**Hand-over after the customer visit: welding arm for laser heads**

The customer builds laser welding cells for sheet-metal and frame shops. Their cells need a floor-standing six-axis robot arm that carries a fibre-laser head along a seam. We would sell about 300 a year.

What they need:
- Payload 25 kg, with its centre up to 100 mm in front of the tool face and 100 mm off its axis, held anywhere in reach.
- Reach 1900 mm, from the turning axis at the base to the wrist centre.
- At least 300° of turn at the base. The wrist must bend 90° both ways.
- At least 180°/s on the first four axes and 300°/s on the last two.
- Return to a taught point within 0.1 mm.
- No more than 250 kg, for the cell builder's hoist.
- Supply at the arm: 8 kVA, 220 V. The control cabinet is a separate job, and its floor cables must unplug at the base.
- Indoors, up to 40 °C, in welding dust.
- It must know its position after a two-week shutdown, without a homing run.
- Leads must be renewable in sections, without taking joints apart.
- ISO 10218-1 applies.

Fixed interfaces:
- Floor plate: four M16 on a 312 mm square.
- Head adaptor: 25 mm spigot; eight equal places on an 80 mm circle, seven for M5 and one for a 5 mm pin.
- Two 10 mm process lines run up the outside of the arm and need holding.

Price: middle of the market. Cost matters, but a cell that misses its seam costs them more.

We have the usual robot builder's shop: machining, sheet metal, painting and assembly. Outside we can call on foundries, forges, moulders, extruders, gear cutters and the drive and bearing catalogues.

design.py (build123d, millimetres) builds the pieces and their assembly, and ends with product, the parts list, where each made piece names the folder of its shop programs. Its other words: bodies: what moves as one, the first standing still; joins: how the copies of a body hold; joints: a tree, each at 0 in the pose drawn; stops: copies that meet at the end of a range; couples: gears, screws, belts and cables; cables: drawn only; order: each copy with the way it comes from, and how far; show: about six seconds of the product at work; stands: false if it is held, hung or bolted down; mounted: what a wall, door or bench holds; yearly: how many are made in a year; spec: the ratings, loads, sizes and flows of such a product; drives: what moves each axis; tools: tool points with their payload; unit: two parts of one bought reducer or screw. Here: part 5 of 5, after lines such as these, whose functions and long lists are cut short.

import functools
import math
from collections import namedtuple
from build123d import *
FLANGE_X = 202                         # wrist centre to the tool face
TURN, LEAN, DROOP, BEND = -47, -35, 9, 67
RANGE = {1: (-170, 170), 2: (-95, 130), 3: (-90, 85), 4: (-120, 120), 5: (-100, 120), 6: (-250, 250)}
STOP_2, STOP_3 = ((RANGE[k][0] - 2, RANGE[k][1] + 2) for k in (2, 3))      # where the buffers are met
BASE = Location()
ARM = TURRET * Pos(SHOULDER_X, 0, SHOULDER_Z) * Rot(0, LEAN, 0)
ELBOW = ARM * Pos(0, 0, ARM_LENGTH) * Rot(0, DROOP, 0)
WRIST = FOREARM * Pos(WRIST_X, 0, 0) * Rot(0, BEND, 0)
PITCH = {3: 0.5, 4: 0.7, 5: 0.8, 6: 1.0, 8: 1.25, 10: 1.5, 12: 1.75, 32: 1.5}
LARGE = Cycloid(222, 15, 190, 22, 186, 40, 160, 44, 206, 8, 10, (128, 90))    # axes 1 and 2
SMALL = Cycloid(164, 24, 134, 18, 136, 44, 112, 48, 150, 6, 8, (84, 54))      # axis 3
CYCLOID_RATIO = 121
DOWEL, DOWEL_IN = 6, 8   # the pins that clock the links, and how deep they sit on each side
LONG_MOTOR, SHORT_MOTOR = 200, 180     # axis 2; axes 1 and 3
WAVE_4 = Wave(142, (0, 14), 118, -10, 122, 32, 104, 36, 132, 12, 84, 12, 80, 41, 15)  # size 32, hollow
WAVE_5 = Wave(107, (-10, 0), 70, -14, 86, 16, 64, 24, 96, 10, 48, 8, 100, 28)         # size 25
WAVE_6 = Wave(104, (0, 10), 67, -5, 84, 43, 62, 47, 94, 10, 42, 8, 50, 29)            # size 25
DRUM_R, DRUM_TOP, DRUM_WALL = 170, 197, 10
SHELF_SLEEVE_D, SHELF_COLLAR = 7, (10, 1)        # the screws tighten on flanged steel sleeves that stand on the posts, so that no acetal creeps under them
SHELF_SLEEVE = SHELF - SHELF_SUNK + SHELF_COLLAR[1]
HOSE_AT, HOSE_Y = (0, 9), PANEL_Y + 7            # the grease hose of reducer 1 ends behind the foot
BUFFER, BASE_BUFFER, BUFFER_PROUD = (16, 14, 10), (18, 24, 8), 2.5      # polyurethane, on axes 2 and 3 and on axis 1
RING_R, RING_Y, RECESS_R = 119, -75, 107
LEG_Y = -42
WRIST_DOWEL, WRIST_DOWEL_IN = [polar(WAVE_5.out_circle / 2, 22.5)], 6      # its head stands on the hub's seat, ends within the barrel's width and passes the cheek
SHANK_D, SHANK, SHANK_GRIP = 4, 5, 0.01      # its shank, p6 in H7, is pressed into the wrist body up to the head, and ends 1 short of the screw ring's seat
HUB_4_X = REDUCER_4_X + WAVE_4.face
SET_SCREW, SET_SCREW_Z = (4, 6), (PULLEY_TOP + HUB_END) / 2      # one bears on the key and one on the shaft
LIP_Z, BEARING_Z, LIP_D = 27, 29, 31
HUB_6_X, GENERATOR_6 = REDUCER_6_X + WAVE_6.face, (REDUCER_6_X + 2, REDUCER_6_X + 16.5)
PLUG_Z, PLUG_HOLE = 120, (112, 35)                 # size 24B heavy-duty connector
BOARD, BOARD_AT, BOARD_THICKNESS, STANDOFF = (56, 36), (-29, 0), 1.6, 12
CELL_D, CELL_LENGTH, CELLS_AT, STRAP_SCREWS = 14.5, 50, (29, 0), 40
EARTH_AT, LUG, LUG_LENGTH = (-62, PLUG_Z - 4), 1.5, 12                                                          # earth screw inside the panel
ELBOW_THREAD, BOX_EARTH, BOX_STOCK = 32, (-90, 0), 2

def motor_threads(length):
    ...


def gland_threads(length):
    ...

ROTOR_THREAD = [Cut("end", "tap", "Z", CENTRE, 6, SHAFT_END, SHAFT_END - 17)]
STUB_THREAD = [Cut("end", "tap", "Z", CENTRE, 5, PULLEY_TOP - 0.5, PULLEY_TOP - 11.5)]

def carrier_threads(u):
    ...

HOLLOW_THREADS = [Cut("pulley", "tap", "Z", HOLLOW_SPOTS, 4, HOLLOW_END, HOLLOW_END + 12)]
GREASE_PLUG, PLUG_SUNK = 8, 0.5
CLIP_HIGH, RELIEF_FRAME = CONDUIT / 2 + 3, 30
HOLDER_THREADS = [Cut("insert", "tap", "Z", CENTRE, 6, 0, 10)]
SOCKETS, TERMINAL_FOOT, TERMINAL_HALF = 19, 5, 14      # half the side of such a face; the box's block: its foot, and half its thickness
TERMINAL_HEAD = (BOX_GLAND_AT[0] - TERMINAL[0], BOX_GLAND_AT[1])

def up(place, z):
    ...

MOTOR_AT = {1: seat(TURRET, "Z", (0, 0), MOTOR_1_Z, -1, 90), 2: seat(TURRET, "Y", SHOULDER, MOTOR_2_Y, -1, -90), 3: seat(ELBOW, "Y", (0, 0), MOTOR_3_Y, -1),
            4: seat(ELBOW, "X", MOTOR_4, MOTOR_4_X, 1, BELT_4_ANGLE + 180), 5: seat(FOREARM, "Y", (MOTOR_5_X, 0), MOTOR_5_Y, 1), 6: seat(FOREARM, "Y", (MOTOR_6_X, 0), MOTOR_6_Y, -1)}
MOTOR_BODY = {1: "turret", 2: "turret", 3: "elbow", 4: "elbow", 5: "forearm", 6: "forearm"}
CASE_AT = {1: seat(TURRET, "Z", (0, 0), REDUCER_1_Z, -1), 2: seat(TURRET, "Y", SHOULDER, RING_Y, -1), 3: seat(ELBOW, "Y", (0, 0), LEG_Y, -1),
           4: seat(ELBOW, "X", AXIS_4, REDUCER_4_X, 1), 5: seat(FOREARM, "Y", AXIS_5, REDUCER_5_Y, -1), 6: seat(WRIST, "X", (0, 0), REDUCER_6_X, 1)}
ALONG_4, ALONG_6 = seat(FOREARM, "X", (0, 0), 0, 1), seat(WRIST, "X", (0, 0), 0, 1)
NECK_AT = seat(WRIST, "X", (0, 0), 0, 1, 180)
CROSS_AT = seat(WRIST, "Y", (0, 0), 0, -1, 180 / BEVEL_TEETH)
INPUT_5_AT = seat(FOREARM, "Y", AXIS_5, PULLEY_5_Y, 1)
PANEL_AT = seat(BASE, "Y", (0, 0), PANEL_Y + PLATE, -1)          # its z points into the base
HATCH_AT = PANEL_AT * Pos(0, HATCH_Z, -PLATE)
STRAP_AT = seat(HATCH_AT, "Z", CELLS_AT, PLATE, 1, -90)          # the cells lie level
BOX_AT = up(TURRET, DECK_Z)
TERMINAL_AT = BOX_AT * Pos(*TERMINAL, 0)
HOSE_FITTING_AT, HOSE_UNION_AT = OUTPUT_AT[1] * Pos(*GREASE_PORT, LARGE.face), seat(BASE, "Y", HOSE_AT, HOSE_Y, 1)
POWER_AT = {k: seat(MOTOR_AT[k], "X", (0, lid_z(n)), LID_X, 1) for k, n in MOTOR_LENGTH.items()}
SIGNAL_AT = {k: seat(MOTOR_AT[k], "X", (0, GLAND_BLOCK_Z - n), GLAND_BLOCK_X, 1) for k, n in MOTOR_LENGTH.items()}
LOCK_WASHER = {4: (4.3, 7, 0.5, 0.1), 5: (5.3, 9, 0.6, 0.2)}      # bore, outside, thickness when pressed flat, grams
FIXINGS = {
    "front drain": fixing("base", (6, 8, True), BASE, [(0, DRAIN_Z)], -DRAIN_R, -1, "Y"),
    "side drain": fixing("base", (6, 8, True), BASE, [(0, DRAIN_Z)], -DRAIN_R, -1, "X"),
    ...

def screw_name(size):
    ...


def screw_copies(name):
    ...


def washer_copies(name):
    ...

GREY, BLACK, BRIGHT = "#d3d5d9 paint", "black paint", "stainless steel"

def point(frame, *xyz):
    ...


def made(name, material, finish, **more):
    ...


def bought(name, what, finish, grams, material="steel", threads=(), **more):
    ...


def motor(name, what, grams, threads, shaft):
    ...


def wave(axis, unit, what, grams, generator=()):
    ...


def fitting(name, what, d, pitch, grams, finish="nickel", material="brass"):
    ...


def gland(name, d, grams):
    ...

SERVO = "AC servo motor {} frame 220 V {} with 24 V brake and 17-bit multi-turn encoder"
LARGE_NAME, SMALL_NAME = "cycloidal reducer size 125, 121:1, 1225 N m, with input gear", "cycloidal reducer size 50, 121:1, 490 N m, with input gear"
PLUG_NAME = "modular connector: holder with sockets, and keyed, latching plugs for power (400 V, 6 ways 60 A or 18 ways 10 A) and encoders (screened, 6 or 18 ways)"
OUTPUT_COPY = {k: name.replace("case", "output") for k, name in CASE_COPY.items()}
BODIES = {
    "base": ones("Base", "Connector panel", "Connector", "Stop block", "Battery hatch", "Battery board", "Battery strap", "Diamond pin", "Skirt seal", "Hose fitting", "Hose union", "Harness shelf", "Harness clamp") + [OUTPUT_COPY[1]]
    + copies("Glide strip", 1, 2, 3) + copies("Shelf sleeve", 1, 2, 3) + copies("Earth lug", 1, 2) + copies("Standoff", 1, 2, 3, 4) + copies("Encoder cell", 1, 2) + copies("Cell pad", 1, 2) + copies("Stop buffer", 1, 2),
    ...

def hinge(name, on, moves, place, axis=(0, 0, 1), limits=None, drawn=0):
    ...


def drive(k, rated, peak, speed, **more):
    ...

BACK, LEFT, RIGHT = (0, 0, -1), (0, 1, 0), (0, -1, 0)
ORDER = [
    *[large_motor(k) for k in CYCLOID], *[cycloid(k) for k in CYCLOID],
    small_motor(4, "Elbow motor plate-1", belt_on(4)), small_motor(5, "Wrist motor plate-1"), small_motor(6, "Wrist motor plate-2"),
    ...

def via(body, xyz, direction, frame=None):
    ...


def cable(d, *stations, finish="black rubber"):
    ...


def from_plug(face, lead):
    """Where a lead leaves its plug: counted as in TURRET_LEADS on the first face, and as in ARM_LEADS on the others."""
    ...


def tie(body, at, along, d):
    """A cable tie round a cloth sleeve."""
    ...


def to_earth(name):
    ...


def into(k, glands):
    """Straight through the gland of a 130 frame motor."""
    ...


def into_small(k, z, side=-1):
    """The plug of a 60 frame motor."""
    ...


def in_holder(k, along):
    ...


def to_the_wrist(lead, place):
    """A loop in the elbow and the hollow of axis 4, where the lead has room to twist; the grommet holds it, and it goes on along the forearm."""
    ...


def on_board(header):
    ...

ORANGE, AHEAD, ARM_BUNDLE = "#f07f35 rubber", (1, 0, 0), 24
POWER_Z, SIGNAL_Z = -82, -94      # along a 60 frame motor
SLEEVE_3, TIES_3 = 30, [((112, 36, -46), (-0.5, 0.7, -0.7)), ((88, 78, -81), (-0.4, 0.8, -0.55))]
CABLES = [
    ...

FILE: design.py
    # motor 3: its own two plugs pass through the leg and its slot; outside, the leads lie in a cloth sleeve with two ties
    cable(10, from_plug(2, 0), via("elbow", (140, -16, 108), (-0.25, 0.7, -0.7)), via("elbow", (116, 7, 40), (0, 0, -1)), via("elbow", (126, 10, -8), (0, 0.3, -1)), via("elbow", (98, 62, -72), (-0.5, 0.8, -0.6)),
          via("elbow", (48, 126, -114), (-0.25, 1, 0.1)), via("elbow", (62, 152, -82), (0.8, 0.1, 0.7)), via("elbow", (118, 158, -32), (0.2, 0, 1)), *into(3, POWER_AT)),
    cable(6, from_plug(2, 4), via("elbow", (134, -6, 118), (-0.4, 0.5, -0.8)), via("elbow", (108, 7, 38), (0, 0, -1)), via("elbow", (118, 10, -12), (0, 0.3, -1)), via("elbow", (92, 66, -72), (-0.5, 0.8, -0.4)),
          via("elbow", (76, 135, -78), (0.1, 1, 0.5)), via("elbow", (90, 200, -16), (-0.1, 1, 0.7)), *into(3, SIGNAL_AT)),
    cable(22, via("elbow", (120, 8, 8), (0.25, 0.15, -1)), via("elbow", (122, 18, -22), (-0.2, 0.5, -1)), finish="black fabric"),
    cable(SLEEVE_3, via("elbow", (123, 15, -16), (-0.15, 0.45, -1)), *[via("elbow", *at) for at in TIES_3], via("elbow", (76, 100, -94), (-0.35, 0.8, -0.45)), finish="black fabric"),
    *[tie("elbow", *at, SLEEVE_3) for at in TIES_3],
    # motors 4, 5 and 6
    cable(7, from_plug(2, 1), via("elbow", (112, -10, 134), (-0.6, 1, 0.3)), into_small(4, POWER_Z, 1), finish=ORANGE),
    cable(5, from_plug(2, 5), via("elbow", (108, -6, 146), (-0.8, 1, 0)), into_small(4, SIGNAL_Z, 1)),
    cable(7, *to_the_wrist(2, 0), via("forearm", (620, -10, -32), AHEAD), into_small(5, POWER_Z), finish=ORANGE),
    cable(5, *to_the_wrist(6, 1), via("forearm", (620, -20, -30), AHEAD), into_small(5, SIGNAL_Z)),
    cable(7, *to_the_wrist(3, 2), via("forearm", (650, 2, 36), AHEAD), via("forearm", (695, 12, 36), (1, 0.35, 0)), into_small(6, POWER_Z), finish=ORANGE),
    cable(5, *to_the_wrist(7, 3), via("forearm", (650, 12, 36), AHEAD), via("forearm", (695, 24, 36), (1, 0.4, 0)), into_small(6, SIGNAL_Z)),
    # the encoders' backup: each cell's twin lead to the board, and the board's to the connector
    *[cable(2.5, via("base", (side * CELL_D / 2, CELL_LENGTH / 2 - 3, CELL_D), (0, 0, 1), STRAP_AT),
            via("base", (side * CELL_D / 2, -9, 40), RIGHT, STRAP_AT), on_board(header), finish="red plastic") for side, header in ((-1, "J1"), (1, "J2"))],
    # The board's lead hangs from the connector's frame in a service loop of 150: the hatch draws out 100 and turns over while it stays plugged in, and the loop is too short to reach the harness's bend.
    cable(2.5, *[via("base", (-28, PLUG_Z - 10, depth), (0, 0, 1), PANEL_AT) for depth in (18, RELIEF_FRAME)], via("base", (-22, 20, 55), (0.15, -1, 0), HATCH_AT),
          via("base", (-32, -30, 53), (-1, 0, -0.15), HATCH_AT), via("base", (-47, -13, 46), (-0.1, 1, -0.6), HATCH_AT), on_board("J3"), finish="red plastic"),
    # earth
    cable(3.5, via("base", (-28, PLUG_Z + 8, 18), (0, 0.6, 1), PANEL_AT), via("base", (-44, PLUG_Z + 22, 24), (-1, 0.1, -0.3), PANEL_AT), via("base", (EARTH_AT[0] + 2, PLUG_Z + 20, 12), (-0.4, -0.7, -0.7), PANEL_AT),
          to_earth("panel"), finish="green plastic"),
    cable(3.5, via("base", (-20, PLUG_Z + 8, 18), (0, 0.6, 1), PANEL_AT), via("base", (-42, PLUG_Z + 23, 30), (-1, 0.1, 0), PANEL_AT), to_earth("base"), finish="green plastic"),
    cable(3.5, via("turret", (TERMINAL_HEAD[0] + SOCKETS, 8, 36), (1, 0.5, 0), TERMINAL_AT), via("turret", (-94, 32, 22), (0.4, 0, -1), BOX_AT), to_earth("box"), finish="green plastic"),
    cable(3.5, in_holder(1, 12), via("arm", (-22, -190, 218), (-1, 0, 0)), via("arm", (-42, -175, 180), BACK), via("arm", (-38, -156, 70), (0.1, 0.2, -1)), to_earth("arm"), finish="green plastic"),
    # grease hose of reducer 1, down the pedestal and out through the foot
    cable(6, via("base", (0, 0, 18), (0, 0, 1), HOSE_FITTING_AT), via("base", (-8, 14, 70), (0.1, 0.1, -1)), *[via("base", (HOSE_AT[0], y, HOSE_AT[1]), LEFT) for y in (76, HOSE_Y - 8)], finish="white plastic"),
]

product = {
    "name": "Six-axis laser welding arm, 25 kg, 1900 mm",
    "yearly": 300,
    "pieces": {
        **made("Base", "cast iron", BLACK), **made("Turret", "ductile iron", GREY), **made("Lower arm", "ductile iron", GREY),
        **made("Elbow housing", "aluminium A356", GREY), **made("Forearm", "aluminium A356", GREY), **made("Wrist body", "aluminium A356", GREY),      # the elbow housing is hardened to T6 before milling
        **made("Oval cover", "aluminium A356", GREY), **made("Oval gasket", "card", "dark grey card"),
        **made("Elbow side cover", "aluminium 5052-H32", GREY), **made("Elbow rear cover", "aluminium 5052-H32", BLACK),
        **made("Turret box", "aluminium A356", BLACK), **made("Connector panel", "mild steel S235", BLACK), **made("Stop block", "structural steel S355", BLACK),
        **made("Clamp bracket", "mild steel S235", BLACK), **made("Conduit bracket", "mild steel S235", BLACK),
        **made("Battery board", "FR4", "green plastic"), **made("Battery strap", "galvanised steel DX51D", "zinc steel"),
        **made("Forearm ring", "steel C45", "blackened steel"), **made("Cable tube", "free-cutting steel 11SMnPb30", "blackened steel"),
        **made("Hollow pulley", "aluminium 6061-T6", "aluminium"), **made("Pulley", "aluminium 6061-T6", "aluminium"), **made("Pulley flange", "structural steel S355", "zinc steel"),
        **made("Elbow motor plate", "mild steel S235", "zinc steel"), **made("Wrist motor plate", "mild steel S235", "zinc steel"),
        **made("Support cap", "steel C45", "blackened steel"), **made("Bearing retainer", "mild steel S235", "zinc steel"),
        **made("Cross shaft", "alloy steel 42CrMo4", "steel"), **made("Neck shaft", "alloy steel 42CrMo4", "steel"),
        **made("Bearing sleeve", "aluminium 6061-T6", "aluminium"), **made("Wrist ring", "steel C45", "blackened steel"), **made("Tool disc", "steel C45", "blackened steel"),
        **made("Box lid", "aluminium 5052-H32", BLACK), **made("Box gasket", "card", "dark grey card"),
        **made("Screw ring", "structural steel S355", "blackened steel"), **made("Motor pulley", "aluminium 6061-T6", "aluminium"),
        **made("Harness guide", "mild steel S235", BLACK), **made("Harness shelf", "acetal (POM)", "white plastic"), **made("Battery hatch", "mild steel S235", BLACK),
        **motor("Short motor", SERVO.format(130, "2 kW, 9.5 N m, 4500 rpm"), (5200, 1800, 1100, 100), motor_threads(SHORT_MOTOR) + gland_threads(SHORT_MOTOR), ROTOR_THREAD),
        **motor("Long motor", SERVO.format(130, "2.7 kW, 13 N m, 4500 rpm"), (6300, 2300, 1100, 100), motor_threads(LONG_MOTOR) + gland_threads(LONG_MOTOR), ROTOR_THREAD),
        **motor("Small motor", SERVO.format(60, "400 W, 1.27 N m, 6000 rpm, shaft 14 x 30"), (850, 380, 230, 40), (), ()),
        **bought("Large reducer case", LARGE_NAME, "blackened steel", 5200), **bought("Large reducer output", LARGE_NAME, "steel", 8100, threads=carrier_threads(LARGE)),
        **bought("Elbow reducer case", SMALL_NAME, "blackened steel", 2800), **bought("Elbow reducer output", SMALL_NAME, "steel", 3900, threads=carrier_threads(SMALL)),
        **bought("Axis 1 input gear", LARGE_NAME, "steel", 540), **bought("Axis 2 input gear", LARGE_NAME, "steel", 510), **bought("Axis 3 input gear", SMALL_NAME, "steel", 460),
        **wave(4, WAVE_4, "strain wave reducer size 32, 80:1, 118 N m, hollow, with crossed roller bearing", (1700, 1100, 700), HOLLOW_THREADS),
        **wave(5, WAVE_5, "strain wave reducer size 25, 100:1, high torque, 87 N m, with input shaft and crossed roller bearing", (800, 450, 250), STUB_THREAD),
        **wave(6, WAVE_6, "strain wave reducer size 25, 50:1, 39 N m, with crossed roller bearing", (900, 420, 180)),
        **bought("Bevel gear", "mitre gear module 2, 20 teeth, hardened, bore 14 with keyway", "blackened steel", 65),
        **{k: v for axis, length in ((4, 425), (5, 530), (6, 400)) for k, v in bought(f"Axis {axis} belt", f"toothed belt HTD {length}-5M-12", "black rubber", 20, "rubber CR").items()},
        **bought("Shaft bearing inner ring", "ball bearing 6003-2RS, 17 x 35 x 10", "steel", 14), **bought("Shaft bearing outer ring", "ball bearing 6003-2RS, 17 x 35 x 10", "steel", 25),
        **bought("Gear shim", "shim DIN 988 14 x 20 x 0.5", "steel", 0.6), **bought("Bearing shim", "shim DIN 988 25 x 35 x 1", "steel", 3.7),
        **bought("Seal washer", "bonded sealing washer for M6, 10 x 1, self-centring", "zinc steel", 0.4), "Set screw": {"bought": f"ISO4026 M{SET_SCREW[0]}x{SET_SCREW[1]}"},
        **bought("Cross shaft seal", "lip seal 22 x 35 x 7", "black rubber", 6, "rubber FKM"), **bought("Skirt seal", "felt sealing strip 10 x 8, oiled, closed to a ring", "grey felt", 25, "felt"),
        **fitting("Hose fitting", "straight fitting M6 for 6 mm grease hose", 6, PITCH[6], 8), **fitting("Hose union", "union M12 for 6 mm grease hose, with nipple and cap", 12, PITCH[12], 16),
        **bought("Support bearing inner ring", "ball bearing 61810-2RS C3, 50 x 65 x 7", "steel", 20), **bought("Support bearing outer ring", "ball bearing 61810-2RS C3, 50 x 65 x 7", "steel", 32),
        **bought("Wrist seal", "lip seal 55 x 72 x 8 with dust lip", "black rubber", 22, "rubber NBR"), **fitting("Relief valve", "pressure relief plug M6, opens at 0.2 bar", 6, PITCH[6], 2.6),
        **bought("Pulley shim", "shim DIN 988 17 x 24 x 2", "steel", 3.5),
        **bought("Harness clamp", "flat cable clamp 44 x 20 with latching bar and rubber inlays", "black plastic", 14, "PA6-GF30"),
        **bought("Glide strip", "self-adhesive glide strip of PET, 144 x 1, cut to length", "white plastic", 38, "PET"),
        **bought("Key", "parallel key DIN 6885 A 5 x 5 x 10", "steel", 2), **bought("End washer", "hardened washer 5.5 x 18 x 3, 300 HV", "zinc steel", 5.4),
        "Dowel": {"bought": f"ISO2338 {DOWEL}x{2 * DOWEL_IN}"}, "Standoff": {"bought": f"STANDOFF M3x{STANDOFF}"},
        **bought("Wrist dowel", f"shouldered locating pin, hardened, head {DOWEL} f7 x {WRIST_DOWEL_IN}, shank {SHANK_D} p6 x {SHANK}", "steel", 1.8),
        **bought("Diamond pin", f"diamond locating pin {DOWEL} x {2 * DOWEL_IN}, hardened, shank m6, head d8", "steel", 2.8),
        **bought("Shelf sleeve", f"flanged steel spacer sleeve for M5, {SHELF_SLEEVE_D} x {SHELF_SLEEVE}, flange {SHELF_COLLAR[0]}", "zinc steel", 0.9),
        **{k: v for d, size in LOCK_WASHER.items() for k, v in bought(f"Lock washer M{d}", "ribbed conical lock washer {} x {} x {}".format(*size), "zinc steel", size[3], "spring steel").items()},
        **bought("Input seal", "lip seal 36 x 52 x 7", "black rubber", 12, "rubber NBR"), **bought("Neck seal", "lip seal 17 x 30 x 7", "black rubber", 5, "rubber NBR"),
        **bought("Output end cap", "rubber-covered end cap 20 x 4", "black rubber", 2, "rubber NBR"), "Grease plug": {"bought": f"ISO4026 M6x{GREASE_PLUG}"},
        **bought("Harness grommet", "slit clamping grommet 40 for twelve leads", "black rubber", 18, "rubber NBR"), **bought("Wrist lead grommet", "slit clamping grommet 25 for four leads", "black rubber", 6, "rubber NBR"),
        **bought("Conduit holder", "conduit clamp NW29 with an M6 insert", "black plastic", 30, "PA6", HOLDER_THREADS), **bought("Earth lug", "ring lug M4 for 2.5 mm2, on a toothed washer", "tin", 1.5, "copper"),
        "Motor O-ring": {"bought": "ORING 115x2.5"}, "Large reducer O-ring": {"bought": "ORING 186x2.5"}, "Elbow reducer O-ring": {"bought": "ORING 130x2.5"},
        **gland("Power gland", 20, 35), **gland("Encoder gland", 12, 14),
        **bought("Box gland half", "split flanged conduit gland NW29, 46 mm flange", "black plastic", 18, "PA6"), **bought("Elbow gland", "flanged conduit gland NW29, 62 mm flange", "black plastic", 45, "PA6"),
        **fitting("Box elbow", "swivel conduit elbow 45 degrees NW29, M32x1.5", ELBOW_THREAD, PITCH[ELBOW_THREAD], 45, "black plastic", "PA6"),
        **bought("Conduit clip", "conduit holder NW29", "black plastic", 15, "PA6"), **bought("Line clamp", "twin line clamp for 10 mm", "black plastic", 20, "PP"),
        **{k: v for name, size, grams in (("Stop buffer", BASE_BUFFER, 4), ("Arm buffer", BUFFER, 2.7))
           for k, v in bought(name, "polyurethane buffer pad {} x {} x {}, 95 Shore A".format(*size), "grey rubber", grams, "TPU").items()},
        **bought("Connector", "modular heavy-duty connector size 24B with strain relief frame and earth: 12 contacts 690 V 40 A, 24 contacts 250 V 10 A, screened module of 27 contacts", "grey paint", 480, "aluminium"),
        **{k: v for name, finish, grams in (("Plug block", "white plastic", 130), ("Elbow plug block", "white plastic", 70), ("Power plug", "black plastic", 22), ("Encoder plug", "grey plastic", 7))
           for k, v in bought(name, PLUG_NAME, finish, grams, "PA6-GF30 V0").items()},
        **bought("Encoder cell", "lithium cell ER14505 3.6 V with lead and plug", "blue plastic", 19), **bought("Cell pad", "self-adhesive insulating pad 10 x 7 x 2", "black rubber", 0.2, "rubber EPDM"),
        **{screw_name(f.size): {"bought": f"{'ISO7380' if f.size[2] else 'ISO4762'} M{f.size[0]}x{f.size[1]}", "finish": "zinc steel"} for f in FIXINGS.values()},
    },
    "bodies": {body: own + [copy for name, f in FIXINGS.items() if f.body == body for copy in screw_copies(name) + washer_copies(name)] for body, own in BODIES.items()},

    "joins": [
        # The diamond pins and the forearm's dowel are m6 in H7, a transition fit, and shut in by the links
        *[[f"Diamond pin-{k}", part, "press"] for k, part in OUTPUT_COPY.items()], ["Dowel-1", "Forearm ring-1", "press"], ["Wrist dowel-1", "Wrist body-1", "press"],
        ["Support bearing outer ring-1", "Wrist body-1", "press"], ["Output end cap-1", "Axis 6 flexspline-1", "press"],
        ["Harness grommet-1", "Turret-1", "press"], ["Wrist lead grommet-1", "Cable tube-1", "press"],
        *[[f"Input seal-{k}", part, "press"] for k, part in ((1, "Turret-1"), (2, "Turret-1"), (3, "Elbow housing-1"))], ["Neck seal-1", "Wrist ring-1", "press"],
        ["Cross shaft seal-1", "Support cap-1", "press"], ["Wrist seal-1", "Wrist body-1", "press"], ["Skirt seal-1", "Base-1", "glue"],
        *[[f"Glide strip-{k}", "Base-1", "glue"] for k in (1, 2, 3)],
        *[[f"Standoff-{k}", "Battery hatch-1", "press"] for k in (1, 2, 3, 4)],
        *[[f"Shaft bearing inner ring-{k}", shaft, "press"] for k, shaft in enumerate(["Cross shaft-1"] * 2 + ["Neck shaft-1"] * 2, 1)],
        *[[f"Stop buffer-{k}", "Stop block-1", "glue"] for k in (1, 2)],
        *[[f"Arm buffer-{k}", "Lower arm-1", "glue"] for k in (1, 2, 3, 4)],
        *[[f"Cell pad-{k}", "Battery strap-1", "glue"] for k in (1, 2)],
    ],
    # The ranges are the controller's. It brakes each axis toward its end, so that the stops, which lie just past both ends of axes 1 to 3, are met at a crawl at most.
    # They bear the drives' peak torque; they are not meant to halt a run at full speed, after which buffers, stop block and castings are inspected or renewed.
    "joints": [
        hinge("axis 1", "base", "turret", up(BASE, DRUM_TOP), (0, 0, 1), RANGE[1], TURN),
        hinge("axis 2", "turret", "arm", ARM * Pos(0, RING_Y, 0), LEFT, RANGE[2], LEAN),
        hinge("axis 3", "arm", "elbow", ELBOW * Pos(0, LEG_Y, 0), LEFT, RANGE[3], DROOP),
        hinge("axis 4", "elbow", "forearm", up(ALONG_4, HUB_4_X), (0, 0, 1), RANGE[4]),
        hinge("axis 5", "forearm", "wrist", WRIST, LEFT, RANGE[5], BEND),
        hinge("axis 6", "wrist", "flange", up(ALONG_6, HUB_6_X), (0, 0, 1), RANGE[6]),
        *[hinge(f"rotor {k}", body, f"rotor {k}", MOTOR_AT[k]) for k, body in MOTOR_BODY.items()],
        hinge("input 4", "elbow", "input 4", CASE_AT[4]), hinge("input 5", "forearm", "input 5", INPUT_5_AT),
        hinge("neck shaft", "wrist", "neck shaft", up(NECK_AT, BEARING_Z)), hinge("cross shaft", "wrist", "cross shaft", up(CROSS_AT, BEARING_Z)),
    ],
    "stops": [{"joint": f"axis {k}", "at": at - drawn, "between": [f"{buffer}-{n}", f"{lug}-1"]} for k, ends, drawn, buffer, numbers, lug in (
        (1, RANGE[1], TURN, "Stop buffer", (2, 1), "Turret"), (2, STOP_2, LEAN, "Arm buffer", (1, 2), "Turret"), (3, STOP_3, DROOP, "Arm buffer", (4, 3), "Elbow housing")) for at, n in zip(ends, numbers)],
    "couples": [
        *[{"follows": f"rotor {k}", "drive": f"axis {k}", "ratio": sign * CYCLOID_RATIO, "between": [f"Axis {k} input gear-1", OUTPUT_COPY[k]], "unit": True} for k, sign in ((1, 1), (2, -1), (3, 1))],
        *[{"follows": shaft, "drive": f"axis {k}", "ratio": -unit.ratio, "between": [f"Axis {k} wave generator-1", f"Axis {k} flexspline-1"], "unit": True}
          for k, shaft, unit in ((4, "input 4", WAVE_4), (5, "input 5", WAVE_5), (6, "neck shaft", WAVE_6))],
        {"follows": "cross shaft", "drive": "neck shaft", "ratio": -1, "between": ["Bevel gear-1", "Bevel gear-2"]},
        *[{"follows": f"rotor {k}", "drive": shaft, "between": [f"Motor pulley-{k - 3}", driven], "belt": f"Axis {k} belt-1"}
          for k, shaft, driven in ((4, "input 4", "Hollow pulley-1"), (5, "input 5", "Pulley-1"), (6, "cross shaft", "Pulley-2"))],
    ],
    # Rated: the motor through its gearing at 75 to 80%, or the reducer's rating where that is less.
    "drives": [drive(1, 910, 2700, 214), drive(2, 1225, 3060, 214), drive(3, 490, 1225, 211), drive(4, 118, 304, 211), drive(5, 87, 204, 352), drive(6, 39, 98, 720, **{"with": "axis 5"})],
    # Load diagram: the 25 kg have their centre up to 100 mm before the tool face and 100 mm off its axis; held level at full reach they keep every axis under its rated torque.
    # The bearing of reducer 4 is allowed 580 N m in service, and the controller's load model shares that among axes 1 to 3. At full reach the weights take 350 N m, and each rad/s2
    # adds 67 (axis 2), 39 (axis 3) or, sideways, 74 (axis 1): 3.4, 5.9 or 6.2 rad/s2 for one axis alone, 1.9 for all three at once. An emergency stop, 930 N m, is under half its static rating.
    "tools": [{"on": "Tool disc-1", "at": point(WRIST, FLANGE_X, 0, 0), "payload_kg": 25}],
    # The cabinet, which is left out, holds the six drivers, the 24 V supply and the two-channel stop circuit, which takes away the drivers' torque and the brakes' supply.
    # Rails at the base's connector, 8 kVA in all:
    #   drivers 1 to 3, 3 x 220 V: 13, 18 and 13 A (39, 54 and 39 A peak), on 2.5 mm2 cores and 40 A contacts, two a phase for motor 2 -> a 60 A plug each in the box
    #          -> power leads of motors 1 and 2; arm's lead -> 60 A plug in the elbow -> power lead of motor 3
    #   drivers 4 to 6, 3 x 220 V: 2.7 A each (8 A peak), on 0.75 mm2 cores and 10 A contacts -> one plug in the box, one in the elbow -> power leads of motors 4 to 6
    #   brake outputs, 24 V: 0.9 A for each of motors 1 to 3, 0.3 A for each of 4 to 6, on 10 A contacts -> a pair in each power lead
    #   encoder inputs, 5 V, 0.15 A each, with one data pair, in the screened module -> screened plugs beside those for power -> encoder leads of motors 1 to 6
    #   encoder backup, 3.6 V, 0.3 mA: two cells -> battery board -> the screened module -> a pair in each encoder lead
    #   earth: the connector's earth contact -> a screw of its own on the panel, in the base, in the turret box and in the lower arm;
    #          and a core in each power lead -> each motor, and through its bare seat the turret, the elbow and the forearm
    # The drivers limit the currents; each cell has its diode and a resistor on the board.
    # The forearm is closed against welding dust: about 50 W from motors 5 and 6 leave through their plates and its 0.4 m2 of wall, some 30 K over the room.
    "cables": CABLES,
    "order": ORDER,
    "show": [
        {"move": {"axis 1": 15, "axis 2": 55, "axis 3": -5, "axis 5": -25}, "seconds": 1.6},
        {"move": {"axis 1": 80, "axis 2": 60, "axis 3": -10, "axis 6": 65}, "seconds": 2, "steady": True},
        {"move": {"axis 2": 45, "axis 3": 10, "axis 4": 70, "axis 5": -5, "axis 6": -200}, "seconds": 1.3},
        {"move": {"axis 1": 0, "axis 2": 0, "axis 3": 0, "axis 4": 0, "axis 5": 0, "axis 6": 0}, "seconds": 1.6},
    ],
    "stands": False,
    "mounted": ["Base-1"],
    "spec": {"grams": 210000, "volts": 220, "watts": 8000, "loads": [{"on": "Tool disc-1", "newtons": 245, "way": [0, 0, -1], "at": point(WRIST, FLANGE_X + 100, 0, 0)}]},
}
